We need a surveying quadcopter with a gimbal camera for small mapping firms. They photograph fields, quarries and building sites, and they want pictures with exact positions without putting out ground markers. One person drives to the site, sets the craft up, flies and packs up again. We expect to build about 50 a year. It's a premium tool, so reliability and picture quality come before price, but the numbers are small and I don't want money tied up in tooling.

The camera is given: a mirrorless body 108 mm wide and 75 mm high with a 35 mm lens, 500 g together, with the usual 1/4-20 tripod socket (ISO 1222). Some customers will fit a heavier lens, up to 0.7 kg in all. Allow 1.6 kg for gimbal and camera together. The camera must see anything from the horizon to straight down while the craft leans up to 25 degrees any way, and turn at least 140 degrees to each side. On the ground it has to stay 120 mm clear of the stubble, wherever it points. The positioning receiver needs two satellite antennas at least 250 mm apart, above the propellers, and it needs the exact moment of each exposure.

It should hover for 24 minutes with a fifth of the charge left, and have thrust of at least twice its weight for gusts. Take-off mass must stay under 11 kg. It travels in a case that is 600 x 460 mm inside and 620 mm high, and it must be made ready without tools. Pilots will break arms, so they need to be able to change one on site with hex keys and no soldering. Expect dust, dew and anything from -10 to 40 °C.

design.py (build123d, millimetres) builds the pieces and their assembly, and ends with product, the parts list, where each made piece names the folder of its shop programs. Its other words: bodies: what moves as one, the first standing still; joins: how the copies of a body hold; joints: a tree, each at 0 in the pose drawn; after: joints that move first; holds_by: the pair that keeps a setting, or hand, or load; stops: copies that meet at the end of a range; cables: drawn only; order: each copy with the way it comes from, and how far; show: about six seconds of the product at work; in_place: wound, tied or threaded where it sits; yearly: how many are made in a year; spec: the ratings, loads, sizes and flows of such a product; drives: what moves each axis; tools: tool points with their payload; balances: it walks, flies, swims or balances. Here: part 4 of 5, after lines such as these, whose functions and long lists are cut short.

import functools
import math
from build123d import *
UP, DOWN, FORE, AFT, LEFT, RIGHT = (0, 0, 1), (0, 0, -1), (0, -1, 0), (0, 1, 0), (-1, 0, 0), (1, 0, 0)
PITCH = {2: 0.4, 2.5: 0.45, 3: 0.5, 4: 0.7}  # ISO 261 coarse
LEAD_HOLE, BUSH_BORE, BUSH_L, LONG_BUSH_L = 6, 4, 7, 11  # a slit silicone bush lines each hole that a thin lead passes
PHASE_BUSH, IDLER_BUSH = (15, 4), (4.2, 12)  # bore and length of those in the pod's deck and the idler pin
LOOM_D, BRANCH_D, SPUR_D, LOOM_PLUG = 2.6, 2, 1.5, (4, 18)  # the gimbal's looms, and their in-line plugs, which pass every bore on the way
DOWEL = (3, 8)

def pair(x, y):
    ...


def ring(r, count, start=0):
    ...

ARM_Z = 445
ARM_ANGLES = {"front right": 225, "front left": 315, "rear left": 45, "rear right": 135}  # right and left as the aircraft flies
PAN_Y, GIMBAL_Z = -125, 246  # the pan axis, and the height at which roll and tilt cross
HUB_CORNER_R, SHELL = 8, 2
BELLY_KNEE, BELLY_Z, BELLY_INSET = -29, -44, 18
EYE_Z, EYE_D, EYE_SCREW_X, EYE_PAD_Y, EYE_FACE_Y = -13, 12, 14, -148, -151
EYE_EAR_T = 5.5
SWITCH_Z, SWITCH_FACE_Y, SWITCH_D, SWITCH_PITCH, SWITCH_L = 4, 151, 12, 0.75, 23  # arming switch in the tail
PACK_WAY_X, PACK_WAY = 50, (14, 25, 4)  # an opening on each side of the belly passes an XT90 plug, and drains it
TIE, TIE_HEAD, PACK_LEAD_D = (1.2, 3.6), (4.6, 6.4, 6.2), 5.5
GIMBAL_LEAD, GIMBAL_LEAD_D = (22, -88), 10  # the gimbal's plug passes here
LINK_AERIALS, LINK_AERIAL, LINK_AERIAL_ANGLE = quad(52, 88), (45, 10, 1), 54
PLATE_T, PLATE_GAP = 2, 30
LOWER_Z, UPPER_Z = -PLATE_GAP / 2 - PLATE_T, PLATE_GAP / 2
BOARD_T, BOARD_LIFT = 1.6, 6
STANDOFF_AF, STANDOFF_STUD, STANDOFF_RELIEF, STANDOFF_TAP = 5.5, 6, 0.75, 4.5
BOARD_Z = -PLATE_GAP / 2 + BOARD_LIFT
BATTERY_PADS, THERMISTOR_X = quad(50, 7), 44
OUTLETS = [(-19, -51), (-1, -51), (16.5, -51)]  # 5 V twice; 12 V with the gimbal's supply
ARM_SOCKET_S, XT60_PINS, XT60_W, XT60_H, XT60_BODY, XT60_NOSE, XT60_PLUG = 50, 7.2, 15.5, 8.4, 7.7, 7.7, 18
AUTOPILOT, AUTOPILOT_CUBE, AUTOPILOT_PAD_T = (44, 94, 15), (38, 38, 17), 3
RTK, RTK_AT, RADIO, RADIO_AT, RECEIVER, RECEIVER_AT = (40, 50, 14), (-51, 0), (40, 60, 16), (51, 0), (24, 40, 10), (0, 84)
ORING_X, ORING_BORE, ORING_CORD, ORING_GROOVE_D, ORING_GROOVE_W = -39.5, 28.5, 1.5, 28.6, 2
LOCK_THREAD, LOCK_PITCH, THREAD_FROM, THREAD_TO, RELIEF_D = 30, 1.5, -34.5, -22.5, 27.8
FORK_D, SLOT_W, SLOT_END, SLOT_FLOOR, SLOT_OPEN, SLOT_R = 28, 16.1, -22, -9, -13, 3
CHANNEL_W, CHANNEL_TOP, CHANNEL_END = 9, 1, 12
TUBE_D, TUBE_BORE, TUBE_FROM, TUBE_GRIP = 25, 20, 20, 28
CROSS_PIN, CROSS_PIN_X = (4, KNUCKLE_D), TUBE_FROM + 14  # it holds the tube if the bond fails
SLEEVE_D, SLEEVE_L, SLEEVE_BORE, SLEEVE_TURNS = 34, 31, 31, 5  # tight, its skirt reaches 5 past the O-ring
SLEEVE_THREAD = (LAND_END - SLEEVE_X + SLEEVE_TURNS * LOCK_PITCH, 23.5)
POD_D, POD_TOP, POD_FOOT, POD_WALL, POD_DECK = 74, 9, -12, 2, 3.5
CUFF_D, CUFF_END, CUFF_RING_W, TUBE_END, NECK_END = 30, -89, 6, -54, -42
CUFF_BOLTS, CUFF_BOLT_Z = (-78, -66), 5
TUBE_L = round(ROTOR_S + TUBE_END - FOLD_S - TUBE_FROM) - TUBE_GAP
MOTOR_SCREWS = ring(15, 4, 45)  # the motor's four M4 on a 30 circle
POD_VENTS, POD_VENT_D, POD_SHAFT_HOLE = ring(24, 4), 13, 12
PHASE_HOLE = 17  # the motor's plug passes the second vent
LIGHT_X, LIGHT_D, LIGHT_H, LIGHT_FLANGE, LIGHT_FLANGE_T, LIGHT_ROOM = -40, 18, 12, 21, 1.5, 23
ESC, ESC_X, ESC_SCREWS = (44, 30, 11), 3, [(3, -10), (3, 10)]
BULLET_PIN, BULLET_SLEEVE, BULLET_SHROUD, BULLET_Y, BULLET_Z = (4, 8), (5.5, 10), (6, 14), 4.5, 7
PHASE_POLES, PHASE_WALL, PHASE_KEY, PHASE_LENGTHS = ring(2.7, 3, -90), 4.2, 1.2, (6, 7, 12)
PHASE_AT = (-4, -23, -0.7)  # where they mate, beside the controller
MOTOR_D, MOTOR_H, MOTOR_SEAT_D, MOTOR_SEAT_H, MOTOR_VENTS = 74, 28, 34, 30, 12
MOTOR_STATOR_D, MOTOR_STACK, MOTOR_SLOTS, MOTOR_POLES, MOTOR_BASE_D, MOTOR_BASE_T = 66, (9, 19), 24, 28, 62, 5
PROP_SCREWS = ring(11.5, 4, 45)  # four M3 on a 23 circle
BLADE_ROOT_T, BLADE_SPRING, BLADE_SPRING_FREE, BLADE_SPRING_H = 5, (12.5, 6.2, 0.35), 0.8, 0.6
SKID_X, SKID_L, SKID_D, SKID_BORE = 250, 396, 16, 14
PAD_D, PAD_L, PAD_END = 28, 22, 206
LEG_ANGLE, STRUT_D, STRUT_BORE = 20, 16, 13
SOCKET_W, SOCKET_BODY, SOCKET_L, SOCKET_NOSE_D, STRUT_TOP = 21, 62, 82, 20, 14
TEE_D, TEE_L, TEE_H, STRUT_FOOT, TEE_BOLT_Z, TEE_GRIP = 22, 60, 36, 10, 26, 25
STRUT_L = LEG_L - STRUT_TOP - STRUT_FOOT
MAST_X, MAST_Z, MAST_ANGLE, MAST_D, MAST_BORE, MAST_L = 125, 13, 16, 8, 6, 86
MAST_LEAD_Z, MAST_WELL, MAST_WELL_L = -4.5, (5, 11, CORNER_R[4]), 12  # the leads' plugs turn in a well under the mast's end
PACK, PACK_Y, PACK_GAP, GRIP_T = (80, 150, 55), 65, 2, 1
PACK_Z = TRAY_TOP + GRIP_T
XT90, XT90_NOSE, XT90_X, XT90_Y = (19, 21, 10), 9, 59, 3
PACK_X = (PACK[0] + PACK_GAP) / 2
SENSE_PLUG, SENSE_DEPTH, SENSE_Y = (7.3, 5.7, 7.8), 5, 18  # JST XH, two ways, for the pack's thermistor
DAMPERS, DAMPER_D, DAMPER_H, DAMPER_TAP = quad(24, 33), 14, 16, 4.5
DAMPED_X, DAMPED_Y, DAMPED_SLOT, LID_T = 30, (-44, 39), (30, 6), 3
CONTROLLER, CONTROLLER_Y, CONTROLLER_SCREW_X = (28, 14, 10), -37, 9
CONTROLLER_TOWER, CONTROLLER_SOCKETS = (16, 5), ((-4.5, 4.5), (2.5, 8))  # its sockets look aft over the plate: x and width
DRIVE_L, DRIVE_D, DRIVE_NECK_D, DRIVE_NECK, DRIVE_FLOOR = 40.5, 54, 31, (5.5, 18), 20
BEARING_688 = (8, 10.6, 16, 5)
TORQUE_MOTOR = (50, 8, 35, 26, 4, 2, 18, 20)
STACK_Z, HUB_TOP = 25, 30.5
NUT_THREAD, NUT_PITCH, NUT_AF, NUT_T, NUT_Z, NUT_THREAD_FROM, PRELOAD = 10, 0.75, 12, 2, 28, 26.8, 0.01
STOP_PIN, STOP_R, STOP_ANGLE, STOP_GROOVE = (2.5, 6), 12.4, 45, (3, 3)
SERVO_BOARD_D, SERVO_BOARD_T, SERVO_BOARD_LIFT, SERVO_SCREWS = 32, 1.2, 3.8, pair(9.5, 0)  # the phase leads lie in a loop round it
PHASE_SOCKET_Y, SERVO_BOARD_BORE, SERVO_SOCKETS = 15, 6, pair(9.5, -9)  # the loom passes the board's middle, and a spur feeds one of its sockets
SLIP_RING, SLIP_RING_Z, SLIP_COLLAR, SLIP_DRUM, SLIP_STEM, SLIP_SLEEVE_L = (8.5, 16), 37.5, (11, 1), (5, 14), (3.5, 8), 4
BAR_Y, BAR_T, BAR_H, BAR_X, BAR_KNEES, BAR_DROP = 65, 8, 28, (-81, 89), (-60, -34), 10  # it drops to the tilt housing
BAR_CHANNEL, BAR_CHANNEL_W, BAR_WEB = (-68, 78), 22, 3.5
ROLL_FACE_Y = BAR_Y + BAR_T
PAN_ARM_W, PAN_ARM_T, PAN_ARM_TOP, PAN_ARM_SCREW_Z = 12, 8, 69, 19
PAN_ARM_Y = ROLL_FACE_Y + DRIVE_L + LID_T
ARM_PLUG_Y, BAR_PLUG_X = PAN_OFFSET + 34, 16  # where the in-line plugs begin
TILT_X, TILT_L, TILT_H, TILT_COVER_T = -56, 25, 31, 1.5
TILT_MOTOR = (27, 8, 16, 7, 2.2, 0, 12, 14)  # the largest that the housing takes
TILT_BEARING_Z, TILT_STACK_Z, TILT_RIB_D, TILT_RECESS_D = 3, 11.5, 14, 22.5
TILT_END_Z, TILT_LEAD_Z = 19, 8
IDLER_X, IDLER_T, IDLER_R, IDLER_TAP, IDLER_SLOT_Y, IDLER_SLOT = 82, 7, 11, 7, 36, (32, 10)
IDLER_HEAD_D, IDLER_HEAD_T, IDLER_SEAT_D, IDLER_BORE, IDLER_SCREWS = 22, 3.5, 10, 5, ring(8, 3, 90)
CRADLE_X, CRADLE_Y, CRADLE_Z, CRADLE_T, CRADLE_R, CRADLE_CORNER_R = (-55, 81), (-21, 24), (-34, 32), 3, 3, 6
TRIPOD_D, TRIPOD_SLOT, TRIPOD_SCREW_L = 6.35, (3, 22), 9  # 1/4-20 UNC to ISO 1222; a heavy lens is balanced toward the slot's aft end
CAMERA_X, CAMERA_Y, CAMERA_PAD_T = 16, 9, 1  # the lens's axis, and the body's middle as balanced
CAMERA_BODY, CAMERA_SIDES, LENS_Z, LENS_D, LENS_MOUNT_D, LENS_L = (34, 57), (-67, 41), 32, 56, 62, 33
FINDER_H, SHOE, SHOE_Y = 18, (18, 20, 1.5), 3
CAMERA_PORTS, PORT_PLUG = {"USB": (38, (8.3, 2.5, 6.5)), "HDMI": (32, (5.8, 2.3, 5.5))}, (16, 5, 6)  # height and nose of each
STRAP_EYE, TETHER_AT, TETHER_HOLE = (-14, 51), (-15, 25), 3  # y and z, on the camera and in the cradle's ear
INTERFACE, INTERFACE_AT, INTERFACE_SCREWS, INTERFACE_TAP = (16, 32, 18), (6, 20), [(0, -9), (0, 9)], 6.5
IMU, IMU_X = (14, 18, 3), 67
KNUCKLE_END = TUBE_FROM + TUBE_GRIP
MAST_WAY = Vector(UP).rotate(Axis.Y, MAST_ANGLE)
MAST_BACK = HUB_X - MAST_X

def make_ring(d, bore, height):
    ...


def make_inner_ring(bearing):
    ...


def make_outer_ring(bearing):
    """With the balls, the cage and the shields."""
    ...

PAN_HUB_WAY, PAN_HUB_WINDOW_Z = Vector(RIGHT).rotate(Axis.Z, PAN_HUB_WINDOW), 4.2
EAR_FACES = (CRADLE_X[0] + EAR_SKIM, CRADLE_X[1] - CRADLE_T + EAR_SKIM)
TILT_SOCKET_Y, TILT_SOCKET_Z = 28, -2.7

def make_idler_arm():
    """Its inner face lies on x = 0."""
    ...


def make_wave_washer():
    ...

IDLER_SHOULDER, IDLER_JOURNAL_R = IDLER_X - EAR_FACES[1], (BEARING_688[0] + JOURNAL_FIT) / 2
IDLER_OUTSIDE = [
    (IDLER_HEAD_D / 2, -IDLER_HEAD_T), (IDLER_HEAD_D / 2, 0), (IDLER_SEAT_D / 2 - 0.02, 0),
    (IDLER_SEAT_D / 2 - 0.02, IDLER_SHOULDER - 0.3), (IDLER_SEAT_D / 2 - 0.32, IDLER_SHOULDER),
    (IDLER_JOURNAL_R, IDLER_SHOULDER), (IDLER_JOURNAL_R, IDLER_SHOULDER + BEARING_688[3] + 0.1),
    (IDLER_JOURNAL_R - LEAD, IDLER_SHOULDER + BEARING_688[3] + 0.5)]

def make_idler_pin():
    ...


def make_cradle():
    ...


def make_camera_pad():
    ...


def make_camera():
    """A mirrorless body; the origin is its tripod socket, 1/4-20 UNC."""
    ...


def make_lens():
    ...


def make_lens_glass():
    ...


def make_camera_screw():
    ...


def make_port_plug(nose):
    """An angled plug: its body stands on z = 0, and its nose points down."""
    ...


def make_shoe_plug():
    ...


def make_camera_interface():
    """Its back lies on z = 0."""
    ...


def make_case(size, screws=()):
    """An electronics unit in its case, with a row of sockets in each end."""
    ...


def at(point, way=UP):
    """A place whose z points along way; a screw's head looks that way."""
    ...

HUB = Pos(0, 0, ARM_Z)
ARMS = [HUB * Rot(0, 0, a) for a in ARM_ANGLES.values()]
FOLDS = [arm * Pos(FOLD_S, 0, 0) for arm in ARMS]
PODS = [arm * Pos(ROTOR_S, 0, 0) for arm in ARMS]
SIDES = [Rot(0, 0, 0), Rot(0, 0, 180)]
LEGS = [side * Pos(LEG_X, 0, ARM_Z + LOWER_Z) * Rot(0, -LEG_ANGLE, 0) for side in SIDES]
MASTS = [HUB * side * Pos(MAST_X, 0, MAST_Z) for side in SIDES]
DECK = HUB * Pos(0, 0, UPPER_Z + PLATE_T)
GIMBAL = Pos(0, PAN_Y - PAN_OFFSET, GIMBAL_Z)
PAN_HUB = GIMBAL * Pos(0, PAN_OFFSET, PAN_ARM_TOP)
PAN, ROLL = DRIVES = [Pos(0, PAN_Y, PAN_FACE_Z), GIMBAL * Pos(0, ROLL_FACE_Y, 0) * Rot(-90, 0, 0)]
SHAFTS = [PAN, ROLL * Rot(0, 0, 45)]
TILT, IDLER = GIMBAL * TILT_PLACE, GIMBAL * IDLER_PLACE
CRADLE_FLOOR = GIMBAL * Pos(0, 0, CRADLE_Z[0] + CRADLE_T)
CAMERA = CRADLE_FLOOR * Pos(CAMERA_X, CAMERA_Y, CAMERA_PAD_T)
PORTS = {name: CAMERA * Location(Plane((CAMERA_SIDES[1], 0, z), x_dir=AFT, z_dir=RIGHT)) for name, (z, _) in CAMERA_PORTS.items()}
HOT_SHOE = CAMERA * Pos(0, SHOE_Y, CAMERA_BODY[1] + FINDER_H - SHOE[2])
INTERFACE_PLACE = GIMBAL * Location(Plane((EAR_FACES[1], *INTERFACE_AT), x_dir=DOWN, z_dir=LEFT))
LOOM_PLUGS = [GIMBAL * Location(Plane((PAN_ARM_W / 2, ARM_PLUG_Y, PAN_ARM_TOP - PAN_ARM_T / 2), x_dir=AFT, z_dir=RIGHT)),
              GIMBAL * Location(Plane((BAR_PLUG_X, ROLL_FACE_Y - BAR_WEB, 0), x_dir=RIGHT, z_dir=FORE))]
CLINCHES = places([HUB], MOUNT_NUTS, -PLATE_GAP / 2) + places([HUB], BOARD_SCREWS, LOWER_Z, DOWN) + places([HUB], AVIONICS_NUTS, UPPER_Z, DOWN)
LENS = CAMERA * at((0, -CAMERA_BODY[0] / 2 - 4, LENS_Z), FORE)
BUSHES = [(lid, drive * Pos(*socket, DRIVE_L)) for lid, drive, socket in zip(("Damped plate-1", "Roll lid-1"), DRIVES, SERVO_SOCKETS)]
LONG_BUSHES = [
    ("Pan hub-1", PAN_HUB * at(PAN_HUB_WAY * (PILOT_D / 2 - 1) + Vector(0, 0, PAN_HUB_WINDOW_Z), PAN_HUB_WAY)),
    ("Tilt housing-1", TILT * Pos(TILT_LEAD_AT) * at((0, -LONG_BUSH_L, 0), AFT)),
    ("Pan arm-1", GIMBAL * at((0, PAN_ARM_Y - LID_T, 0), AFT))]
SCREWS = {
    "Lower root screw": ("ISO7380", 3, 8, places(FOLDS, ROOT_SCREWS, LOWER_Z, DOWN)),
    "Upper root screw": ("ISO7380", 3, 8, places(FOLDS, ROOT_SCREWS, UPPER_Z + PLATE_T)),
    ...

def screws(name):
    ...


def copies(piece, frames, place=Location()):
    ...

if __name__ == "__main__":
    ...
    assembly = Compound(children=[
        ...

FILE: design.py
        *copies(make_outer_ring(BEARING_688), [TILT * Pos(0, 0, TILT_BEARING_Z), IDLER * Pos(0, 0, IDLER_SHOULDER)]),  # Tilt bearing outer
        *copies(make_inner_ring(BEARING_688), [TILT * Pos(0, 0, TILT_BEARING_Z), IDLER * Pos(0, 0, IDLER_SHOULDER)]),  # Tilt bearing inner
        GIMBAL * Pos(IDLER_X, 0, 0) * make_idler_arm(),  # Idler arm-1
        IDLER * make_idler_pin(),  # Idler pin-1
        IDLER * Pos(0, 0, IDLER_SHOULDER + BEARING_688[3]) * make_wave_washer(),  # Wave washer-1
        GIMBAL * make_cradle(),  # Cradle-1
        CRADLE_FLOOR * make_camera_pad(),  # Camera pad-1
        CRADLE_FLOOR * Pos(IMU_X, 0, 0) * make_case(IMU),  # Inertial sensor-1
        INTERFACE_PLACE * make_camera_interface(),  # Camera interface-1
        PORTS["USB"] * make_port_plug(CAMERA_PORTS["USB"][1]),  # USB plug-1
        PORTS["HDMI"] * make_port_plug(CAMERA_PORTS["HDMI"][1]),  # HDMI plug-1
        HOT_SHOE * make_shoe_plug(),  # Shoe plug-1
        CAMERA * make_camera(),  # Camera-1
        LENS * make_lens(),  # Camera lens-1
        LENS * Pos(0, 0, LENS_L - 10) * make_lens_glass(),  # Lens glass-1
        CAMERA * at((0, 0, -CRADLE_T - CAMERA_PAD_T), DOWN) * make_camera_screw(),  # Camera screw-1
        *copies(make_ring(LEAD_HOLE + 0.2, BUSH_BORE, BUSH_L), [place for _, place in BUSHES]),  # Lead bush
        *copies(make_ring(LEAD_HOLE + 0.2, BUSH_BORE, LONG_BUSH_L), [place for _, place in LONG_BUSHES]),  # Long bush
        *copies(make_ring(PHASE_HOLE + 0.2, *PHASE_BUSH), PODS, Pos(*POD_VENTS[1], POD_TOP - PHASE_BUSH[1])),  # Phase bush
        IDLER * Pos(0, 0, IDLER_OUTSIDE[-1][1] - IDLER_BUSH[1]) * make_ring(IDLER_BORE + 0.2, *IDLER_BUSH),  # Idler bush-1
        *screws("Lower root screw"),  # Lower root screw
        *screws("Upper root screw"),  # Upper root screw
        *screws("Lower spacer screw"),  # Lower spacer screw
        *screws("Upper spacer screw"),  # Upper spacer screw
        *screws("Board screw"),  # Board screw
        *screws("Avionics screw"),  # Avionics screw
        *screws("Shell screw"),  # Shell screw
        *screws("Canopy screw"),  # Canopy screw
        *screws("Eye screw"),  # Eye screw
        *screws("Fold screw"),  # Fold screw
        *screws("Cuff bolt"),  # Cuff bolt
        *screws("Motor screw"),  # Motor screw
        *screws("Cover screw"),  # Cover screw
        *screws("Controller screw"),  # Controller screw
        *screws("Propeller screw"),  # Propeller screw
        *screws("Blade screw"),  # Blade screw
        *screws("Inner socket screw"),  # Inner socket screw
        *screws("Outer socket screw"),  # Outer socket screw
        *screws("Pinch bolt"),  # Pinch bolt
        *screws("Tee bolt"),  # Tee bolt
        *screws("Mast foot screw"),  # Mast foot screw
        *screws("Mast screw"),  # Mast screw
        *screws("Hanger screw"),  # Hanger screw
        *screws("Tray screw"),  # Tray screw
        *screws("Nose screw"),  # Nose screw
        *screws("Mount bolt"),  # Mount bolt
        *screws("Lower damper screw"),  # Lower damper screw
        *screws("Upper damper screw"),  # Upper damper screw
        *screws("Lid screw"),  # Lid screw
        *screws("Servo board screw"),  # Servo board screw
        *screws("Pan arm screw"),  # Pan arm screw
        *screws("Roll lid screw"),  # Roll lid screw
        *screws("Roll flange screw"),  # Roll flange screw
        *screws("Yoke screw"),  # Yoke screw
        *screws("Tilt cover screw"),  # Tilt cover screw
        *screws("Tilt flange screw"),  # Tilt flange screw
        *screws("Idler screw"),  # Idler screw
        *screws("Interface screw"),  # Interface screw
    ])


# ---- The product
BLACK, JET, NYLON, CARBON, BRIGHT = "#3a3b3d anodised aluminium", "#161617 anodised aluminium", "#38393b plastic", "#343537 plastic", "stainless steel"
MOTOR = "brushless outrunner motor 6610, 120 KV, 24 slots, 28 poles, 44.4 V 39 A, with two ball bearings"
TORQUE = "frameless torque motor 50 x 8, bore 26, 0.25 N m, for a 48 V drive"
TILT_TORQUE = "frameless torque motor 27 x 8, bore 7, 0.07 N m, for a 48 V drive"
BATTERY = "lithium polymer pack 6S 22.2 V 11 Ah 15 C, with a protection board that balances and guards the charge, thermistor, two XT90-S sockets and, between cells and sockets, a 70 V 200 A fuse that breaks 2,000 A"
SLIP_CAPSULE = "capsule slip ring 8.5 x 16 with leads, side exit, 12 ways of 1.5 A, 60 V, gold contacts, for CAN and 100 Mbit Ethernet"
MIRRORLESS = "mirrorless camera with 35 mm lens, USB-C supply and remote control, micro HDMI output and hot shoe, 5 V 5 W"


def made(name, material="aluminium 6061-T6", finish=BLACK, **more):
    return {name: {"folder": name.lower().replace(" ", "_"), "material": material, "finish": finish, **more}}


def bought(name, sold_as, material, finish, grams, threads=(), **more):
    return {name: {"bought": sold_as, "material": material, "finish": finish, "grams": grams, **({"threads": list(threads)} if threads else {}), **more}}


def thread(d, start, end, male=False, pitch=None):
    return {"male": male, "d": d, "pitch": pitch or PITCH[d], "from": list(start), "to": list(end)}


def taps(d, points, z0, z1):
    return [thread(d, (x, y, z0), (x, y, z1)) for x, y in points]


def carbon_tube(name, d, bore, length, grade=""):
    return bought(name, f"carbon fibre tube {d} x {bore}, {round(length * 2) / 2:g} long{grade}", "carbon fibre",
                  CARBON, round(math.pi / 4 * (d * d - bore * bore) * length * 0.00155))


def some(name, k=0, count=1):
    """The copies of a piece that belong to the k-th of several like limbs."""
    return [f"{name}-{k * count + i + 1}" for i in range(count)]


def every(name):
    return some(name, 0, len(SCREWS[name][3]))


def spot(frame, x=0, y=0, z=0):
    return list((frame * Pos(x, y, z)).position)


def way(frame, towards):
    return list(Vector(spot(frame, *towards)) - frame.position)


def put(names, towards=UP, travel=40, frame=Location()):
    return {"put": [names] if isinstance(names, str) else names, "from": way(frame, towards), "travel": travel}


def drive_in(name, k=0, count=None, first=0):
    """The steps that put screws in along their own axes; those that point alike share a step."""
    count, steps = count or len(SCREWS[name][3]), {}
    for i in range(first + k * count, first + (k + 1) * count):
        steps.setdefault(tuple(round(v, 4) for v in way(SCREWS[name][3][i], UP)), []).append(f"{name}-{i + 1}")
    return [put(names, towards, SCREWS[name][2] + 4) for towards, names in steps.items()]


def nuts_on(nut, bolt, k, count):
    return put(some(nut, k, count), DOWN, 12, SCREWS[bolt][3][k * count])


def bush(n):
    return put(f"Lead bush-{n}", UP, BUSH_L + 2, BUSHES[n - 1][1])


def long_bush(n):
    return put(f"Long bush-{n}", UP, LONG_BUSH_L + 2, LONG_BUSHES[n - 1][1])


def group(name, *steps):
    return {"group": name, "steps": list(steps)}


def lead(d, colour, *runs):
    """A cable through runs of (body, frame, points); it passes each point midway between the directions from the last and to the next, unless the point gives its own way."""
    points = [(body, Vector(spot(frame, *p[:3])), Vector(way(frame, p[3])) if len(p) > 3 else None) for body, frame, run in runs for p in run]
    chord = lambda i: (points[i + 1][1] - points[i][1]).normalized()
    heading = lambda i: points[i][2] if points[i][2] is not None else chord(i) + chord(i - 1)
    return {"d": d, "finish": f"{colour} rubber", "through": [[body, list(p), list(heading(i).normalized())] for i, (body, p, _) in enumerate(points)]}


CORNERS = list(ARM_ANGLES)
LENSES = ["Green lens-1", "Red lens-1", "White lens-1", "White lens-2"]
CAMERA_PLUGS = ["USB plug-1", "HDMI plug-1", "Shoe plug-1"]
POD_PLUGS = ["Bullet plug", "Bullet socket", "Phase plug"]
PROPELLERS = [some(name, k, 2) for k in (0, 1) for name in ("Propeller CCW", "Propeller CW")]
CLINCH_NUTS = some("Clinch nut", 0, len(CLINCHES))
ROOT_PINS, STOP_HOSTS = some("Root dowel", 0, 16), ["Drive shaft-1", "Drive shaft-2", "Drive shaft-2", "Cradle-1"]
UNLOCKED = -360 * SLEEVE_TURNS


def blades_at(angle, *corners):
    return {f"{name} blade {n}": s * angle for name in corners for n, s in ((1, 1), (2, -1))}


def motor_parts(k):
    return [*some("Motor base", k), *some("Motor windings", k), *some("Motor bearing", k, 2)]


def arm_parts(k):
    single = ("Knuckle", "Arm tube", "Cross pin", "Motor mount", "Phase bush", "Pod cover", "Speed controller", "Light board", *POD_PLUGS)
    several = (("Cuff bolt", 2), ("Cuff nut", 2), ("Motor screw", 4), ("Cover screw", 3), ("Controller screw", 2))
    return [LENSES[k], *motor_parts(k), *[c for name in single for c in some(name, k)], *[c for name, n in several for c in some(name, k, n)]]


def drive_case(k):
    return [*[c for name in ("Drive housing", "Drive stator", "Servo board") for c in some(name, k)],
            *some("Drive bearing outer", k, 2), *some("Lid screw", k, 4), *some("Servo board screw", k, 2)]


def drive_output(k):
    single = ("Drive shaft", "Bearing spacer", "Shaft key", "Rotor hub", "Shaft nut", "Drive rotor", "Encoder magnet")
    return [*[c for name in single for c in some(name, k)], *some("Drive bearing inner", k, 2), *stop_pins(f"Drive shaft-{k + 1}")]


def stop_pins(piece):
    return [f"Stop pin-{n}" for n, host in enumerate(STOP_HOSTS, 1) if host == piece]


def rotor_parts(k):
    counts = {"Motor bell": 1, "Propeller hub": 1, "Propeller plate": 2, "Blade pin": 2, "Blade screw": 2,
              "Blade washer": 4, "Blade spring": 4, "Propeller screw": 4}
    return [c for name, count in counts.items() for c in some(name, k, count)]


def bearing(name, n):
    return [f"{name} outer-{n}", f"{name} inner-{n}"]


def arm_steps(k):
    """The tube is bonded into knuckle and mount in a jig; once it has cured, their holes guide the drill through it for the cross pin and the cuff bolts.
    The arm is slid over its leads, which hang out of the root. All three plugs go into the speed controller while the cover hangs on their slack."""
    arm, name = ARMS[k], CORNERS[k]
    return [
        group(f"{name} arm", put(some("Knuckle", k)), put(some("Arm tube", k), RIGHT, TUBE_GRIP + 5, arm), put(some("Motor mount", k), RIGHT, 45, arm),
              put(some("Cross pin", k), AFT, CROSS_PIN[1] + 2, arm), *drive_in("Cuff bolt", k, 2), nuts_on("Cuff nut", "Cuff bolt", k, 2),
              put(some("Phase bush", k), UP, 6), put(motor_parts(k) + some("Motor bell", k)), *drive_in("Motor screw", k, 4)),
        put(f"@{name} arm", RIGHT, 45, arm), put(some("Fold pin", k), AFT, FORK_D + 2, arm), *drive_in("Fold screw", k, 2),
        group(f"{name} cover", put(some("Pod cover", k)), put(LENSES[k], UP, 14), put(some("Light board", k), UP, 6),
              put(some("Speed controller", k)), *drive_in("Controller screw", k, 2),
              put(some("Bullet plug", k) + some("Bullet socket", k), LEFT, 10, arm), put(some("Phase plug", k), RIGHT, 10, arm)),
        put(f"@{name} cover", DOWN, 20), *drive_in("Cover screw", k, 3)]


def propeller_steps(k):
    (lower, upper), washers, springs = some("Propeller plate", k, 2), some("Blade washer", k, 4), some("Blade spring", k, 4)
    return [group(f"{CORNERS[k]} propeller", put(lower), put(some("Blade pin", k, 2), DOWN, 15), put(springs[::2], UP, 15), put(springs[1::2], UP, 15),
                  put(washers[::2] + some("Propeller hub", k), UP, 15), put(PROPELLERS[k], UP, 15), put(washers[1::2], UP, 10),
                  put(upper, UP, 10), *drive_in("Blade screw", k, 2)),
            put(f"@{CORNERS[k]} propeller", UP, 15), *drive_in("Propeller screw", k, 4)]


def shaft_group(k):
    """The stop pins are pressed into the loose shaft, on an anvil, so that no bearing takes the force."""
    return group(f"shaft {k + 1}", put(some("Drive shaft", k)), put(stop_pins(f"Drive shaft-{k + 1}"), UP, 10, SHAFTS[k]))


def drive_steps(k):
    drive = SHAFTS[k]
    return [put(some("Drive housing", k)), put(bearing("Drive bearing", 2 * k + 1), DOWN, 10, drive), put(some("Bearing spacer", k), UP, 32, drive),
            put(bearing("Drive bearing", 2 * k + 2), UP, 30, drive), put(f"@shaft {k + 1}", DOWN, 35, drive),
            {"put": some("Shaft key", k), "path": [way(drive, (4, 0, 0)), way(drive, (0, 0, 25))]},
            put(some("Rotor hub", k), UP, 25, drive), put(some("Shaft nut", k), UP, 15, drive),
            put(some("Drive rotor", k), UP, 20, drive), put(some("Encoder magnet", k), UP, 12, drive), put(some("Drive stator", k), UP, 22, drive)]


def leg_steps(k):
    leg = LEGS[k]
    return [group(f"leg {k + 1}", put(some("Skid tee", k)), put(some("Skid", k), FORE, SKID_L / 2 + TEE_L, leg),
                  *[put(f"{name}-{2 * k + 1 + i}", towards, travel, leg) for name, travel in (("Skid ring", SKID_L / 2), ("Skid pad", PAD_L))
                    for i, towards in enumerate((AFT, FORE))],
                  put(some("Leg strut", k), UP, TEE_H, leg), *drive_in("Tee bolt", k, 1), nuts_on("Tee nut", "Tee bolt", k, 1)),
            put(f"@leg {k + 1}", DOWN, SOCKET_L, leg), *drive_in("Pinch bolt", k, 2), nuts_on("Pinch nut", "Pinch bolt", k, 2)]


def loose_twist(start):
    """Two and a quarter turns round the tube's wall, from the angle start: 35 mm of slack, on which the pod's cover is let down."""
    r, first, step = TUBE_BORE / 2 - 2.4, KNUCKLE_END + 4, 17
    return [(first + n * step, *ring(r, 1, start + 90 * n)[0], (step, *ring(r * math.pi / 2, 1, start + 90 * n + 90)[0])) for n in range(10)]


def motor_phase(body, pod, n, pole):
    """It runs half round the pod to its plug, and so reaches the controller when the cover hangs 40 mm down."""
    y, level, tail = POD_VENTS[1][1] + 3.6 * n, POD_FOOT + ESC[2] + 2, PHASE_AT[0] + PHASE_LENGTHS[2]
    drop = (PHASE_AT[2] + pole[1] - level) / 2
    return lead(3.5, "black", (body, pod, [
        (0, y, POD_TOP + MOTOR_STACK[0] - 3, DOWN), (0.2, y, level + 10.6, (0.1, 0, -1)), (11.5 + n, y - 4, level, (1, -0.4, 0)), (22.6 + 3.6 * n, 1, level, FORE),
        (21.4 + 3.6 * n, -15.6 - n, level + 0.55 * drop, (-0.55, -1, 0.2 * drop)), (tail, PHASE_AT[1] + pole[0], PHASE_AT[2] + pole[1], LEFT)]))


def arm_leads(k):
    """They cross the fold under its pin, on the inside of the bend, so that folding pulls on none."""
    arm, fold, pod, body = ARMS[k], FOLDS[k], PODS[k], f"{CORNERS[k]} arm"
    plug, inlet = (ARM_SOCKET_S + XT60_BODY + XT60_PLUG, BOARD_Z + BOARD_T + XT60_H / 2), ESC_X - ESC[0] / 2
    sx, sy = (math.copysign(1, v) for v in spot(pod)[:2])
    dip, rise = (1, 0, -0.3), (1, 0, 0.5)
    power = [lead(4, colour, ("frame", arm, [(plug[0], s * XT60_PINS / 2, plug[1], RIGHT), (100, s * 2.1, -1.5, RIGHT)]),
                  ("frame", fold, [(-32, s * 2.1, -1.5, RIGHT), (SLOT_OPEN, s * 2.1, -3.7, dip)]),
                  (body, fold, [(CHANNEL_END, s * 2.1, -1.6, rise), (CROSS_PIN_X, s * 2.8, 5.5, RIGHT), *loose_twist(145 - 55 * s)]),
                  (body, pod, [(CUFF_BOLTS[0], -s * 3.5, -3.2, RIGHT), (TUBE_END, -s * 3.5, -3.2, RIGHT),
                               (inlet - sleeve[1], -s * BULLET_Y, POD_FOOT + BULLET_Z, RIGHT)]))
             for s, colour, sleeve in ((1, "red", BULLET_SHROUD), (-1, "black", BULLET_SLEEVE))]
    signal = lead(3, "grey", ("frame", DECK, [(sx * 11, sy * AUTOPILOT[1] / 2, 12, (0, sy, 0)), (sx * 22, sy * 58, 14, (sx, 0, 0))]),
                  ("frame", arm, [(64, sx * sy * 4, 21), (74, 0, 7), (92, 0, 3, RIGHT), (106, 5.5, 1.5, (3, 0.6, -1)), (126, 3.5, -5, (3, -1, -0.2))]),
                  ("frame", fold, [(-32, 0, -4.6, RIGHT), (SLOT_OPEN, 0, -6.6, dip)]),
                  (body, fold, [(CHANNEL_END + 1, 0, -4.1, rise), (CROSS_PIN_X, 0, -4.5, (1, 0, -0.2)), *loose_twist(325)]),
                  (body, pod, [(CUFF_BOLTS[0], 0, 1, RIGHT), (TUBE_END, 0, 1, RIGHT), (inlet, 0, -3, RIGHT)]))
    phases = [motor_phase(body, pod, n, pole) for n, pole in zip((1, -1, 0), PHASE_POLES)]
    light = [lead(1.3, colour, (body, pod, [(inlet, 9.5 + s, -9.5, LEFT), (LIGHT_X + 2.1 * s + 5, 7 + s, -7, (-2, -1, 0)),
                                            (LIGHT_X + 2.1 * s, 3.7, POD_FOOT, DOWN)]))
             for s, colour in ((1, "red"), (-1, "black"))]
    return [*power, signal, *phases, *light]


def pack_leads(k):
    side, top, pad_z = SIDES[k], PACK_Z + PACK[2], ARM_Z + BOARD_Z
    front, belly = (1, -1)[k], ARM_Z + BELLY_Z
    end, r = XT90_X + XT90[0], 3 * PACK_LEAD_D
    heavy = [lead(PACK_LEAD_D, colour, ("frame", side, [
        *[(end + x, front * XT90_Y + s * 5.5, top + 5 + z, towards) for x, z, towards in ((0, 0, RIGHT), (r, r, UP), (0, 2 * r, LEFT))],
        *[(PACK_WAY_X + PACK_LEAD_D / 2, s * 4.1, belly + z, UP) for z in (-5, 5)], (BATTERY_PADS[0][0], s * BATTERY_PADS[0][1], pad_z, UP)]))
        for s, colour in ((-1, "red"), (1, "black"))]
    sense = lead(2.5, "red", ("frame", side, [(PACK_X, front * SENSE_Y, top + SENSE_PLUG[2] - SENSE_DEPTH, UP), (47, front * 9, top + 27),
                                              *[(PACK_WAY_X + 1.3, 0, belly + z, UP) for z in (-10, 15)], (THERMISTOR_X, 0, pad_z, (-1, 0, 3))]))
    return [*heavy, sense]


def down_the_mast(y, top):
    """Plugs 3.5 across and up to 16 long pass the mast, the well in its foot and the slot in the wall."""
    inside = [(*(MAST_WAY * d + Vector(0, y, 0)), -MAST_WAY) for d in (top, 1.5)]
    return [*inside, (MAST_BACK + 1.5, y, MAST_LEAD_Z, LEFT), (MAST_BACK - 6, y, MAST_LEAD_Z, LEFT)]


def antenna_lead(k):
    """It ends in an MMCX plug."""
    x, size = RTK_AT[0], RTK
    s = (1, -1)[k]
    across = [(60, 0, 9, LEFT), (-60, 0, 8, LEFT), (-72, 0, 8, LEFT)] if k == 0 else []
    return lead(2, "black", ("frame", MASTS[k], down_the_mast(-0.9, MAST_L + 6.5)),
                ("frame", HUB, [*across, (-81, s * 3, 17, (0, s * 0.4, 1)), (-79, s * 30, 26, (0, s, 0)),
                                (x - 19.5, s * 38.5, 26, RIGHT), (x - 11, s * size[1] / 2, 25, (0, -s, 0))]))


def compass_lead(k):
    s = (1, -1)[k]
    return lead(1.3, "grey", ("frame", MASTS[k], down_the_mast(1.2, MAST_L + 4.2)),
                ("frame", HUB, [(s * 92, s * 2, 9, (-s, 0, 0)), (s * 85, s * 2, 17, UP), (s * 78, 12, 35), (s * 45, 50, 38),
                                (s * 23, 54, DECK_SOCKET + 8, (-s, 0, 0)), (s * 17, AUTOPILOT[1] / 2, DECK_SOCKET + 6, FORE)]))


def aerial_lead(k):
    """The rear two reach the control receiver, and the front two the radio."""
    sx, sy = (math.copysign(1, v) for v in LINK_AERIALS[k])
    rise = [(*LINK_AERIALS[k], BELLY_Z + SHELL + LINK_AERIAL[2], (-sx, 0, 0.5)), (sx * 30, sy * 88, LOWER_Z - 3, UP), (sx * 30, sy * 88, UPPER_Z, UP)]
    if sy > 0:
        end = [(sx * 22, 88, DECK_SOCKET - 3, (-sx, 0, 0)), (sx * RECEIVER[0] / 2, 88, DECK_SOCKET - 3, (-sx, 0, 0))]
    else:
        end = [(17 + sx * 22, -76, DECK_SOCKET + 8), (RADIO_AT[0] + sx * 5.5, -RADIO[1] / 2, DECK_SOCKET + 5, AFT)]
    return lead(1.2, "black", ("frame", HUB, rise + end))


BOARD_TOP, DECK_SOCKET = BOARD_Z + BOARD_T, UPPER_Z + PLATE_T + 9
PLATE_TOP = DRIVE_L + LID_T
HUB_LEADS = [
    *[lead(2, "red", ("frame", HUB, [(x, y, BOARD_TOP + 6, UP), (x, -66, 17, UP), (x / 2 + 4, -57, DECK_SOCKET + 2, AFT),
                                     (x / 2 + 5, -AUTOPILOT[1] / 2, DECK_SOCKET + 2, AFT)])) for x, y in OUTLETS[:2]],
    lead(2, "red", ("frame", HUB, [(OUTLETS[2][0] - 3, OUTLETS[2][1], BOARD_TOP + 7, UP), (16, -66, 18, UP),
                                   (34, -54, DECK_SOCKET + 2), (40, -RADIO[1] / 2, DECK_SOCKET, AFT)])),
    *[lead(2, "grey", ("frame", HUB, [(s * 17, AUTOPILOT[1] / 2, DECK_SOCKET, AFT), (s * 30, 53, DECK_SOCKET - 3), (s * 40, size[1] / 2, DECK_SOCKET, FORE)]))
      for s, size in ((-1, RTK), (1, RADIO))],
    lead(2, "grey", ("frame", HUB, [(0, AUTOPILOT[1] / 2, DECK_SOCKET + 2, AFT), (0, 64, DECK_SOCKET - 3, AFT)])),
    *[lead(1.3, colour, ("frame", HUB, [(s * 2.5, SWITCH_FACE_Y - SWITCH_L, SWITCH_Z, FORE), (s * 10, 98, 6), (s * 24, 80, 16),
                                        (s * 18, 58, DECK_SOCKET + 5), (s * 5, AUTOPILOT[1] / 2, DECK_SOCKET + 5, FORE)]))
                                        for s, colour in ((1, "red"), (-1, "black"))],
    lead(2, "black", ("frame", HUB, [(0, EYE_PAD_Y + 18, EYE_Z + 4, AFT), (12, -100, 2), (22, -80, 16),
                                     (45, -68, DECK_SOCKET + 4), (62, -48, DECK_SOCKET + 2), (62, -RADIO[1] / 2, DECK_SOCKET, AFT)]))]
PHASE_Z, TOWER_FACE = DRIVE_L - SERVO_BOARD_LIFT / 2, CONTROLLER_Y - CONTROLLER[1] / 2 - 1


def drive_phase(body, drive, n):
    """Half a turn of slack lets the lid lie beside the housing while the motor is plugged in."""
    r, top = 21.3 + 1.3 * n, STACK_Z + TORQUE_MOTOR[1] + TORQUE_MOTOR[4]
    on_circle = lambda angle, z, rise=0: (*ring(r, 1, angle)[0], z, (*ring(1, 1, angle + 90)[0], rise))
    return lead(1.2, "red", (body, drive, [on_circle(-90, top, 0.6), *[on_circle(angle, PHASE_Z) for angle in (-65, 0, 70)],
                                           (-1.3 * n, PHASE_SOCKET_Y, PHASE_Z, FORE)]))


def tilt_phase(n):
    top, socket = TILT_STACK_Z + TILT_MOTOR[1] + TILT_MOTOR[4], TILT_L + TILT_SOCKET_Z
    return lead(0.9, "red", ("roll", TILT, [(n, 10, top, (0, 2, 1)), (n, 16, socket, (0, 5, -1)), (n, 27, 15, (0, 2, -1)), (n - 2, 42, 11, AFT),
                                            (n - 2, 47.5, 16.5, UP), (n - 2, 42, socket, FORE), (n + 3, TILT_SOCKET_Y, socket, FORE)]))


def gimbal_feed(n, colour, inside):
    """One of three leads from the gimbal controller, which pass the belly side by side."""
    x = 2.1 * n
    return lead(BRANCH_D, colour, ("frame", PAN, [(CONTROLLER_SOCKETS[1][0] + x, TOWER_FACE, PLATE_TOP + 3, AFT), (14 + x, -5, PLATE_TOP + 2.5, AFT),
                                                  (16 + x, 20, PLATE_TOP + 5)]),
                ("frame", HUB, [(GIMBAL_LEAD[0] + x, GIMBAL_LEAD[1], z, UP) for z in (BELLY_Z - 4, LOWER_Z)] + inside))


def spur_end(k):
    """Through the lid's bush to the servo board's socket."""
    return [(*SERVO_SOCKETS[k], z, DOWN) for z in (DRIVE_L + BUSH_L, DRIVE_L - SERVO_BOARD_LIFT / 2)]


def camera_lead(port, x, z):
    """From a plug in the camera to the interface, with slack for the camera's slot."""
    back, height = INTERFACE_AT[0] + INTERFACE[1] / 2, spot(PORTS[port])[2] - GIMBAL_Z
    return lead(BRANCH_D, "black", ("tilt", PORTS[port], [(PORT_PLUG[0] / 2, 0, PORT_PLUG[2] / 2, RIGHT)]),
                ("tilt", GIMBAL, [(x - 3, back + 13, (height + z) / 2, UP), (x, back + 4, z, FORE), (x, back, z, FORE)]))


ARM_BACK, ARM_SIDE, TROUGH_Y = PAN_ARM_Y + PAN_ARM_T, (PAN_ARM_W + LOOM_D) / 2 + 0.1, ROLL_FACE_Y - BAR_WEB - LOOM_PLUG[0] / 2
BOARD_BACK, SLIP_TOP = DRIVE_L - SERVO_BOARD_LIFT, SLIP_RING_Z + SLIP_RING[1]
PLUG_IN, PLUG_OUT = ((x, 0, LOOM_PLUG[0] / 2, RIGHT) for x in (0, LOOM_PLUG[1]))
INTERFACE_FOOT, INTERFACE_TOP = (INTERFACE_AT[1] + s * INTERFACE[0] / 2 for s in (-1, 1))
PHASE_LEADS = [*[drive_phase(body, drive, n) for body, drive in zip(("frame", "pan"), DRIVES) for n in (-1, 0, 1)], *[tilt_phase(n) for n in (-1, 0, 1)]]
GIMBAL_LEADS = [
    gimbal_feed(-1, "grey", [(16, -82, 16), (-4, -70, DECK_SOCKET + 7, LEFT), (-32, -56, DECK_SOCKET + 6),
                             (RTK_AT[0] + 11, -RTK[1] / 2, DECK_SOCKET - 1, AFT)]),
    gimbal_feed(0, "red", [(21, -70, 10, (0, 1, 0.3)), (OUTLETS[2][0] + 3, OUTLETS[2][1], BOARD_TOP + 7, DOWN)]),
    gimbal_feed(1, "black", [(26, -76, 16), (44, -56, DECK_SOCKET + 2), (RADIO_AT[0], -RADIO[1] / 2, DECK_SOCKET, AFT)]),
    lead(SPUR_D, "black", ("frame", PAN, [(CONTROLLER_SOCKETS[0][0] - 1.4, TOWER_FACE, PLATE_TOP + 3, AFT),
                                          (SERVO_SOCKETS[0][0], SERVO_SOCKETS[0][1] - 5, DRIVE_L + BUSH_L + 5, AFT), *spur_end(0)])),
    lead(LOOM_D, "black", ("frame", PAN, [(CONTROLLER_SOCKETS[0][0] + 0.8, TOWER_FACE, PLATE_TOP + 3, AFT), (0, -SLIP_RING[0] / 2, SLIP_TOP - 2, AFT)])),
    lead(LOOM_D, "black", ("pan", PAN, [(0, 0, SLIP_RING_Z - SLIP_STEM[1], DOWN)]),
         ("pan", PAN_HUB, [(*(PAN_HUB_WAY * r + Vector(0, 0, PAN_HUB_WINDOW_Z + z)), towards)
                           for r, z, towards in ((-1.3, 8, DOWN), (6.7, 0, PAN_HUB_WAY), (15, 0, PAN_HUB_WAY))]), ("pan", LOOM_PLUGS[0], [PLUG_IN])),
    lead(LOOM_D, "black", ("pan", LOOM_PLUGS[0], [PLUG_OUT]),  # beside the arm, where it can't touch the battery tray
         ("pan", GIMBAL, [(ARM_SIDE, 100, 50, (0, 4, -3)), (ARM_SIDE, ARM_BACK - 4, 30, (0, 1, -2)), (ARM_SIDE - 1, ARM_BACK + 3.5, 17),
                          (2, ARM_BACK + 6.5, 8, (-1, 0, -3)), (0, ARM_BACK - 2, 0, FORE)]), ("pan", ROLL, [(0, 0, BOARD_BACK, DOWN)]),
         ("roll", GIMBAL, [(-1.3, TROUGH_Y + 8, 0, FORE), (6.7, TROUGH_Y, 0, RIGHT)]), ("roll", LOOM_PLUGS[1], [PLUG_IN])),

    lead(SPUR_D, "black", ("pan", LOOM_PLUGS[0], [(LOOM_PLUG[1] - 2, 0, LOOM_PLUG[0], (3, 0, 1))]),
         ("pan", GIMBAL, [(ARM_SIDE + 2.6, 100, 50, (0, 4, -3)), (ARM_SIDE + 2.6, ARM_BACK - 4, 30, (0, 1, -2)), (ARM_SIDE + 2.4, ARM_BACK + 1.5, 14.5, DOWN)]),
         ("pan", ROLL, spur_end(1))),
    lead(BRANCH_D, "black", ("roll", GIMBAL, [(BAR_PLUG_X + LOOM_PLUG[1] - 3, TROUGH_Y, LOOM_PLUG[0] / 2, UP), (BAR_PLUG_X + 8, BAR_Y + 1.3, 8.5, LEFT),
                                              (-12, BAR_Y + 1.3, 7, LEFT), (-40, TROUGH_Y, -2)]),
         ("roll", TILT, [(-BAR_DROP, TROUGH_Y + 0.5, TILT_LEAD_Z - 6, UP), (-BAR_DROP, TROUGH_Y - 6, TILT_LEAD_Z + 0.5, FORE),
                         (-BAR_DROP, BAR_Y - LONG_BUSH_L, TILT_LEAD_Z, FORE), (-6, TILT_SOCKET_Y, TILT_L + TILT_SOCKET_Z, FORE)])),
    lead(LOOM_D, "black", ("roll", LOOM_PLUGS[1], [PLUG_OUT]),
         ("roll", GIMBAL, [(64, TROUGH_Y - 0.5, 0, RIGHT), (IDLER_X - 4, 53, 0, (1, -2, 0)), (IDLER_X + 4, IDLER_SLOT_Y, 0),
                           (IDLER_X + IDLER_T + 2.5, 18, 0, FORE), (IDLER_X + IDLER_T + 2.5, 7.5, 0, FORE), (IDLER_X + 1.5, -0.5, 0, LEFT)]),
         ("tilt", IDLER, [(0, 0, -IDLER_HEAD_T, DOWN), (-8.5, 0, -12, LEFT), (-INTERFACE_FOOT, 0, -12, LEFT)])),
    camera_lead("USB", 66, 24), camera_lead("HDMI", 72, 18),
    lead(1.2, "black", ("tilt", HOT_SHOE, [(SHOE[0] / 2 - 2, 0, SHOE[2] + 1.3, RIGHT), (15.2, 0, -1.5, (1, 0, -1.8)), (22, 3, -13, (1, 0.5, -1.8)),
                                           (30, 7, -15.5, RIGHT), (36, -4, -15.5, FORE)]),
         ("tilt", GIMBAL, [(EAR_FACES[1] - INTERFACE[2], 0, INTERFACE_TOP - 1, RIGHT)])),
    lead(1.5, "black", ("tilt", CRADLE_FLOOR, [(IMU_X + 4, -IMU[1] / 2, IMU[2] / 2, FORE), (IMU_X + 10, -17, 10, UP)]),
         ("tilt", GIMBAL, [(IMU_X + 10, -17, INTERFACE_FOOT - 3, UP), (IMU_X + 9, INTERFACE_AT[0] - INTERFACE[1] / 2, INTERFACE_FOOT + 4, AFT)]))]
# A steel wire rope from the camera's strap eye to the cradle keeps the camera if its screw is lost
TETHER = lead(1, "grey", ("tilt", CAMERA, [(CAMERA_SIDES[1] + 1.2, *STRAP_EYE, FORE)]),
              ("tilt", GIMBAL, [(64, -19, 23, RIGHT), (CRADLE_X[1] - 5, *TETHER_AT, RIGHT), (CRADLE_X[1], *TETHER_AT, RIGHT)])) | {"finish": BRIGHT}

product = {
    "name": "Surveying quadcopter with gimbal camera",
    "yearly": 50,
    "balances": True,
    "pieces": {
        **made("Lower plate", "aluminium 7075-T6"), **made("Upper plate", "aluminium 7075-T6"),
        **made("Hub wall", "PA12", NYLON), **made("Belly pan", "PA12", NYLON), **made("Canopy", "PA12", NYLON),
        **made("Power board", "FR4", "green"), **made("Light board", "FR4", "white"), **made("Autopilot pad", "foam", "grey foam"),
        **made("Port seal", "foam", "black foam"), **made("Camera pad", "rubber", "black rubber"),
        **made("Arm root", threads=[thread(LOCK_THREAD, (THREAD_FROM, 0, 0), (THREAD_TO, 0, 0), True, LOCK_PITCH)]),
        **made("Lock sleeve", "aluminium 7075-T6", JET,
               threads=[thread(LOCK_THREAD, (0, 0, SLEEVE_THREAD[0]), (0, 0, SLEEVE_THREAD[1]), False, LOCK_PITCH)]),
        **made("Knuckle"), **made("Motor mount"), **made("Pod cover"), **made("Propeller plate", "aluminium 7075-T6"), **made("Propeller hub"),
        **made("Fold pin", "stainless steel 303", BRIGHT), **made("Blade pin", "stainless steel 303", BRIGHT),
        **{f"{colour} lens": made("Light lens", "PC", f"{tint} plastic")["Light lens"]
           for colour, tint in (("Green", "#56d81e"), ("Red", "#e02a28"), ("White", "#f4f4f4"))},
        **made("Leg block"), **made("Leg socket"), **made("Skid tee", "PA12", "#242526 plastic"), **made("Mast foot"), **made("Antenna seat", "PA12", NYLON),
        **made("Cage hanger"), **made("Battery tray", "aluminium 5052-H32"), **made("Grip pad", "rubber", "black rubber"),
        **made("Gimbal mount", "PA12", "#242526 plastic"), **made("Damped plate"), **made("Drive housing"), **made("Roll lid"),
        **made("Drive shaft", "aluminium 7075-T6", "#4a4b4d anodised aluminium",
               threads=[thread(NUT_THREAD, (0, 0, NUT_THREAD_FROM), (0, 0, HUB_TOP), True, NUT_PITCH)]),
        **made("Bearing spacer", "aluminium 7075-T6", "aluminium"), **made("Rotor hub", finish="aluminium"), **made("Pan hub"),
        **made("Pan arm", finish=JET), **made("Yoke bar"), **made("Tilt housing"), **made("Tilt cover"), **made("Idler arm"),
        **made("Tilt shaft", "stainless steel 303", BRIGHT), **made("Idler pin", "stainless steel 303", BRIGHT), **made("Cradle", "aluminium 5052-H32"),
        # With the fold's own give the arm's first modes lie at 50 to 57 Hz, between the rotor's 38 Hz in hover and its blades' 76.
        # A rotor crosses them only at 1.7 times its hover thrust or more, in a gust or a hard turn.
        **carbon_tube("Arm tube", TUBE_D, TUBE_BORE, TUBE_L, ", undrilled, mostly lengthwise plies, 100 GPa"),
        **carbon_tube("Leg strut", STRUT_D, STRUT_BORE, STRUT_L),
        **carbon_tube("Skid", SKID_D, SKID_BORE, SKID_L), **carbon_tube("Mast", MAST_D, MAST_BORE, MAST_L),
        **bought("Skid pad", "rubber end cap for 16 mm tube", "rubber", "#252525 rubber", 11),
        **bought("Skid ring", "rubber bumper ring for 16 mm tube", "rubber", "#1c1c1c rubber", 3),
        **bought("Motor base", MOTOR, "aluminium", BLACK, 40, taps(4, MOTOR_SCREWS, 0, MOTOR_BASE_T)),
        **bought("Motor windings", MOTOR, "copper on silicon steel", "copper", 140),
        **bought("Motor bearing", MOTOR, "bearing steel", "steel", 4),
        **bought("Motor bell", MOTOR, "aluminium and steel", BLACK, 104, taps(3, PROP_SCREWS, MOTOR_SEAT_H, MOTOR_SEAT_H - 6)),
        **bought("Propeller CW", "carbon blade for a 26 x 8.5 inch folding propeller, clockwise, matched pair", "carbon fibre", CARBON, 28),
        **bought("Propeller CCW", "carbon blade for a 26 x 8.5 inch folding propeller, anticlockwise, matched pair", "carbon fibre", CARBON, 28),
        **bought("Blade washer", "plastic shim washer 6.2 x 14 x 0.5, nylon", "PA66", "black plastic", 0.07),
        **bought("Blade spring", f"disc spring DIN 2093 C, 12.5 x 6.2 x 0.35, {BLADE_SPRING_FREE} high free, 151 N, stainless",
                 "stainless spring steel 301", BRIGHT, 0.25, flexible=True),
        **bought("Bullet plug", "insulated bullet plug 4 mm, gold-plated, 60 A", "brass", "black plastic", 1.5),
        **bought("Bullet socket", "shrouded bullet socket 4 mm, gold-plated, 60 A", "brass", "red plastic", 1.8),
        **bought("Phase plug", "MT60 plug, three poles, keyed, 60 A", "PA6", "#f0c814 plastic", 3),
        **bought("Speed controller", "brushless speed controller 12S 60 A with CAN, a bullet pin and socket, an MT60 socket and a 5 V light output",
                 "aluminium", "#202a44 anodised aluminium", 38, taps(3, [(x - ESC_X, y) for x, y in ESC_SCREWS], 0, 5.5)),
        **bought("Arm socket", "XT60PW-F board socket 60 A", "PA6", "#f0c814 plastic", 4), **bought("Arm plug", "XT60 plug 60 A", "PA6", "#f0c814 plastic", 4),
        **bought("Battery", BATTERY, "lithium polymer", "#b4b4b6 plastic", 1340), **bought("Battery socket", BATTERY, "PA6", "#f0d040 plastic", 8),
        **bought("Battery plug", "XT90 plug 90 A", "PA6", "#f0d040 plastic", 8),
        **bought("Battery strap", "hook-and-loop battery strap 20 x 500", "fabric", "black fabric", 8, flexible=True),
        **bought("Autopilot", "flight controller with three damped inertial sensors, two barometers, compass and four analogue inputs, 5 V 2.5 W",
                 "aluminium", "#d8641c anodised aluminium", 73),
        **{name: bought(name, sold_as, "aluminium", finish, grams)[name] for name, sold_as, finish, grams in (
            ("RTK receiver", "two-antenna RTK satellite receiver with event input, 5 V 1 W", "#8c1c1c anodised aluminium", 35),
            ("Radio", "telemetry and video radio with two aerial sockets, Ethernet and a 5 V camera output, 12 V 4 W", "aluminium", 55),
            ("Control receiver", "remote control receiver with two aerial sockets, 5 V 0.3 W", "black plastic", 12))},
        **bought("Antenna", "active multi-band GNSS antenna 57 mm", "ABS", NYLON, 28),
        **bought("Compass", "three-axis compass module 10 x 10 with CAN, lead and round micro plug 3.5, 5 V 0.1 W", "FR4", "green", 1),
        **bought("Lip pad", "self-adhesive closed-cell EPDM foam tape 5 x 5, cut 144 long", "foam", "black foam", 0.5),
        **bought("Link aerial", "self-adhesive dipole aerial 2.4 GHz, 45 x 10, with coaxial lead and U.FL plug", "polyimide", "black plastic", 1),
        **bought("Canopy seal", "self-adhesive closed-cell EPDM foam tape 2.5 x 2, cut 830 long", "foam", "black foam", 0.6),
        **bought("Pilot camera", "pilot's camera module 19 mm, 5 V 0.6 W", "ABS", "#55565a plastic", 9, taps(2.5, pair(EYE_SCREW_X, 0), 0, -EYE_EAR_T)),
        **bought("Damper", "silicone vibration damper 14 x 16, two M3 inserts, 20 N", "silicone", "#2a2a2a rubber",
                 3.8, taps(3, [(0, 0)], 0, DAMPER_TAP) + taps(3, [(0, 0)], DAMPER_H, DAMPER_H - DAMPER_TAP)),
        **bought("Gimbal controller", "three-axis gimbal controller with two CAN ports, up to 52 V, 0.5 W", "aluminium", "#505154 anodised aluminium",
                 11, taps(3, pair(CONTROLLER_SCREW_X, 0), CONTROLLER[2], CONTROLLER[2] - 6)),
        **bought("Drive stator", TORQUE, "copper on silicon steel", "copper", 83),
        **bought("Drive rotor", TORQUE, "steel ring with neodymium magnets", "nickel", 32.5),
        **bought("Tilt stator", TILT_TORQUE, "copper on silicon steel", "copper", 23),
        **bought("Tilt rotor", TILT_TORQUE, "steel ring with neodymium magnets", "nickel", 8),
        **bought("Encoder magnet", "ring magnet 12 x 8 x 3, magnetised across, neodymium", "neodymium", "nickel", 1.4),
        **bought("Tilt magnet", "disc magnet 5 x 2, magnetised across, neodymium", "neodymium", "nickel", 0.3),
        **bought("Servo board", "gimbal servo driver 32 mm for a hollow shaft, with magnetic angle sensor and two CAN sockets, up to 52 V, 8 A peak",
                 "FR4", "green", 4),
        **bought("Slip ring", SLIP_CAPSULE, "ABS", "black plastic", 2), **bought("Slip ring rotor", SLIP_CAPSULE, "ABS", "black plastic", 1),
        **bought("Stem sleeve", "silicone sleeve, bore 3.3, wall 1.2, cut 4 long", "silicone", "#202020 rubber", 0.1),
        **bought("Tilt board", "gimbal servo driver 25 mm with magnetic angle sensor and CAN, up to 52 V, 4 A peak", "FR4", "green", 2),
        **bought("Inertial sensor", "inertial sensor module with CAN, 5 V 0.1 W", "ABS", "black plastic", 2),
        **bought("Camera interface", "camera interface with CAN, USB control, HDMI encoder and hot-shoe input, up to 52 V in, 5 V 2 A out, 1.5 W",
                 "aluminium", JET, 22, taps(3, INTERFACE_SCREWS, 0, INTERFACE_TAP)),
        **{f"{name} plug": bought(name, sold_as, "PA66", "black plastic", grams)[name] for name, sold_as, grams in (
            ("USB", "angled USB-C plug with lead, 3 A", 1.5), ("HDMI", "angled micro HDMI plug with lead", 1.5), ("Shoe", "hot-shoe contact plug with lead", 2),
            ("Loom", "in-line micro plug and socket, 10 ways, 3 A", 0.6))},
        **bought("Camera", MIRRORLESS, "magnesium", "#303133 paint", 380, [thread(TRIPOD_D, (0, 0, 0), (0, 0, 6.5), pitch=1.27)]),
        **bought("Camera lens", MIRRORLESS, "aluminium", "#252628 paint", 110), **bought("Lens glass", MIRRORLESS, "glass", "#56607a plastic", 10),
        **bought("Camera screw", "camera screw 1/4-20 x 9 with a nylon locking patch", "stainless steel", BRIGHT,
                 4, [thread(TRIPOD_D, (0, 0, 0), (0, 0, -TRIPOD_SCREW_L), True, 1.27)]),
        **bought("Plate spacer", "aluminium round spacer M3 x 30, threaded, outside 6", "aluminium", "aluminium", 1.8, taps(3, [(0, 0)], 0, PLATE_GAP)),
        **bought("Thermistor plug", "JST XH plug, two ways, 3 A", "PA66", "white plastic", 0.3),
        **bought("Cable tie", "cable tie 3.6 x 140, nylon, 180 N", "PA66", "black plastic", 0.7, flexible=True),
        **{name: bought(name, f"hardened dowel pin {d} m6 x {length}, steel, ISO 8734", "hardened steel, 60 HRC", "ground steel", grams)[name]
           for name, d, length, grams in (("Root dowel", *DOWEL, 0.44), ("Yoke dowel", *DOWEL, 0.44), ("Stop pin", *STOP_PIN, 0.23))},
        **bought("Cross pin", "dowel pin 4 m6 x 30, stainless steel A2, ISO 2338", "stainless steel 304", BRIGHT, 3),
        **bought("Shaft key", "parallel key DIN 6885 A 2 x 2 x 6", "steel C45", "steel", 0.18),
        **bought("Shaft nut", "thin panel nut M10x0.75, hexagon 12, 2 thick, brass", "brass", "nickel",
                 0.88, [thread(NUT_THREAD, (0, 0, 0), (0, 0, NUT_T), False, NUT_PITCH)]),
        **bought("Wave washer", "wave spring washer for a 16 mm bearing, 15.6 x 12.8 x 0.2, 1.5 high free, 20 N", "spring steel", "steel", 0.1, flexible=True),
        **bought("Lead bush", "silicone sleeve, bore 4, wall 1.1, cut 7 long", "silicone", "#202020 rubber", 0.2),
        **bought("Long bush", "silicone sleeve, bore 4, wall 1.1, cut 11 long", "silicone", "#202020 rubber", 0.3),
        **bought("Phase bush", "silicone sleeve, bore 15, wall 1.1, cut 4 long", "silicone", "#202020 rubber", 0.3),
        **bought("Mast bush", "silicone sleeve, bore 8, wall 0.6, cut 5 long", "silicone", "#202020 rubber", 0.1),
        **bought("Idler bush", "silicone sleeve, bore 4.2, wall 0.5, cut 12 long", "silicone", "#202020 rubber", 0.1),
        **bought("Board standoff", "male-female hexagon standoff M3 x 6 + 6, 5.5 across flats, brass", "brass", "nickel",
                 1.41, [thread(3, (0, 0, -STANDOFF_RELIEF), (0, 0, -STANDOFF_STUD), True), *taps(3, [(0, 0)], BOARD_LIFT, BOARD_LIFT - STANDOFF_TAP)]),
        "Clinch nut": {"bought": "CLINCH M3", "material": "hardened stainless steel 420", "finish": BRIGHT},  # harder than the 7075 plates
        **{f"Drive bearing {half}": {"bought": "BEARING 6800"} for half in ("outer", "inner")},
        **{f"Tilt bearing {half}": {"bought": "BEARING 688"} for half in ("outer", "inner")},
        **{f"{name} nut": {"bought": "ISO10511 M3", "finish": BRIGHT} for name in ("Cuff", "Pinch", "Tee")},
        "Shell insert": {"bought": "INSERT M3x5"}, "Nose insert": {"bought": "INSERT M4x6"},
        **bought("Arming switch", "panel push button 12 mm, momentary, flush, 2 A", "stainless steel 304",
                 BRIGHT, 5.8, [thread(SWITCH_D, (0, 0, 0), (0, 0, -12), True, SWITCH_PITCH)]),
        **bought("Switch nut", "panel nut M12 x 0.75", "nickel brass", "nickel", 1.1, [thread(SWITCH_D, (0, 0, 0), (0, 0, 3), False, SWITCH_PITCH)]),
        "O-ring": {"bought": f"ORING {ORING_BORE}x{ORING_CORD}"},
        **{name: {"bought": f"{standard} M{d}x{length}", "finish": BRIGHT} for name, (standard, d, length, _) in SCREWS.items()}},
    "bodies": {
        "frame": ["Lower plate-1"],
        **{f"{name} sleeve": some("Lock sleeve", k) for k, name in enumerate(CORNERS)},
        **{f"{name} arm": arm_parts(k) for k, name in enumerate(CORNERS)},
        **{f"{name} rotor": rotor_parts(k) for k, name in enumerate(CORNERS)},
        **{f"{name} blade {n}": [blade] for name, blades in zip(CORNERS, PROPELLERS) for n, blade in enumerate(blades, 1)},
        "pan": [*drive_output(0), *drive_case(1), "Pan hub-1", "Pan arm-1", "Long bush-1", "Long bush-3", "Loom plug-1",
                "Slip ring rotor-1", "Stem sleeve-1", "Roll lid-1", "Lead bush-2", *every("Pan arm screw"), *every("Roll lid screw")],
        "roll": [*drive_output(1), "Yoke bar-1", "Tilt housing-1", "Long bush-2", "Loom plug-2", "Tilt cover-1",
                 "Tilt board-1", "Tilt stator-1", "Idler arm-1", "Wave washer-1", *some("Tilt bearing outer", 0, 2), *some("Yoke dowel", 0, 4),
                 *every("Roll flange screw"), *every("Yoke screw"), *every("Tilt cover screw")],
        "tilt": ["Cradle-1", "Tilt shaft-1", "Tilt rotor-1", "Tilt magnet-1", "Idler pin-1", "Idler bush-1", *some("Tilt bearing inner", 0, 2),
                 *stop_pins("Cradle-1"), "Inertial sensor-1", "Camera pad-1", "Camera-1", "Camera lens-1", "Lens glass-1", "Camera interface-1",
                 *CAMERA_PLUGS, "Camera screw-1", *every("Tilt flange screw"), *every("Idler screw"), *every("Interface screw")]},
    "joins": [
        *[[c, "Hub wall-1", "press"] for c in some("Shell insert", 0, 12) + some("Nose insert", 0, 2)],  # set with heat
        *[[c, "Lower plate-1", "press"] for c in CLINCH_NUTS[:6]], *[[c, "Upper plate-1", "press"] for c in CLINCH_NUTS[6:]],
        *[[c, f"Arm root-{i // 2 % 4 + 1}", "press"] for i, c in enumerate(ROOT_PINS)],
        *[[f"Stop pin-{n}", host, "press"] for n, host in enumerate(STOP_HOSTS, 1)],
        *[[f"Lead bush-{n}", host, "press"] for n, (host, _) in enumerate(BUSHES, 1)],
        *[[f"Long bush-{n}", host, "press"] for n, (host, _) in enumerate(LONG_BUSHES, 1)], ["Long bush-3", "Roll lid-1", "press"],
        ["Autopilot pad-1", "Upper plate-1", "glue"], ["Autopilot-1", "Autopilot pad-1", "glue"], ["Canopy seal-1", "Hub wall-1", "glue"],
        *[join for k, n in enumerate((1, 2, 3, 4)) for join in (
            [f"Cross pin-{n}", f"Knuckle-{n}", "glue"], [f"Arm tube-{n}", f"Knuckle-{n}", "glue"], [f"Arm tube-{n}", f"Motor mount-{n}", "glue"],
            *[[c, f"Propeller plate-{2 * n - 1}", "glue"] for c in some("Blade pin", k, 2)],
            [f"Port seal-{n}", "Hub wall-1", "glue"], [f"Link aerial-{n}", "Belly pan-1", "glue"], [f"Phase bush-{n}", f"Motor mount-{n}", "press"],
            [f"Yoke dowel-{n}", ("Tilt housing-1", "Idler arm-1")[k // 2], "press"],
            *[[f"{name}-{n}", f"Speed controller-{n}", "press"] for name in POD_PLUGS],  # plugged in by hand
            [LENSES[k], f"Pod cover-{n}", "glue"], [f"Light board-{n}", LENSES[k], "glue"],
            [f"Arm socket-{n}", "Power board-1", "solder"],
            [f"Arm plug-{n}", f"Arm socket-{n}", "press"],  # its sprung contacts hold it, and a hand pulls it off
            [f"Skid pad-{n}", f"Skid-{k // 2 + 1}", "press"], [f"Skid ring-{n}", f"Skid-{k // 2 + 1}", "press"],
            [f"Drive bearing outer-{n}", f"Drive housing-{k // 2 + 1}", "press"])],
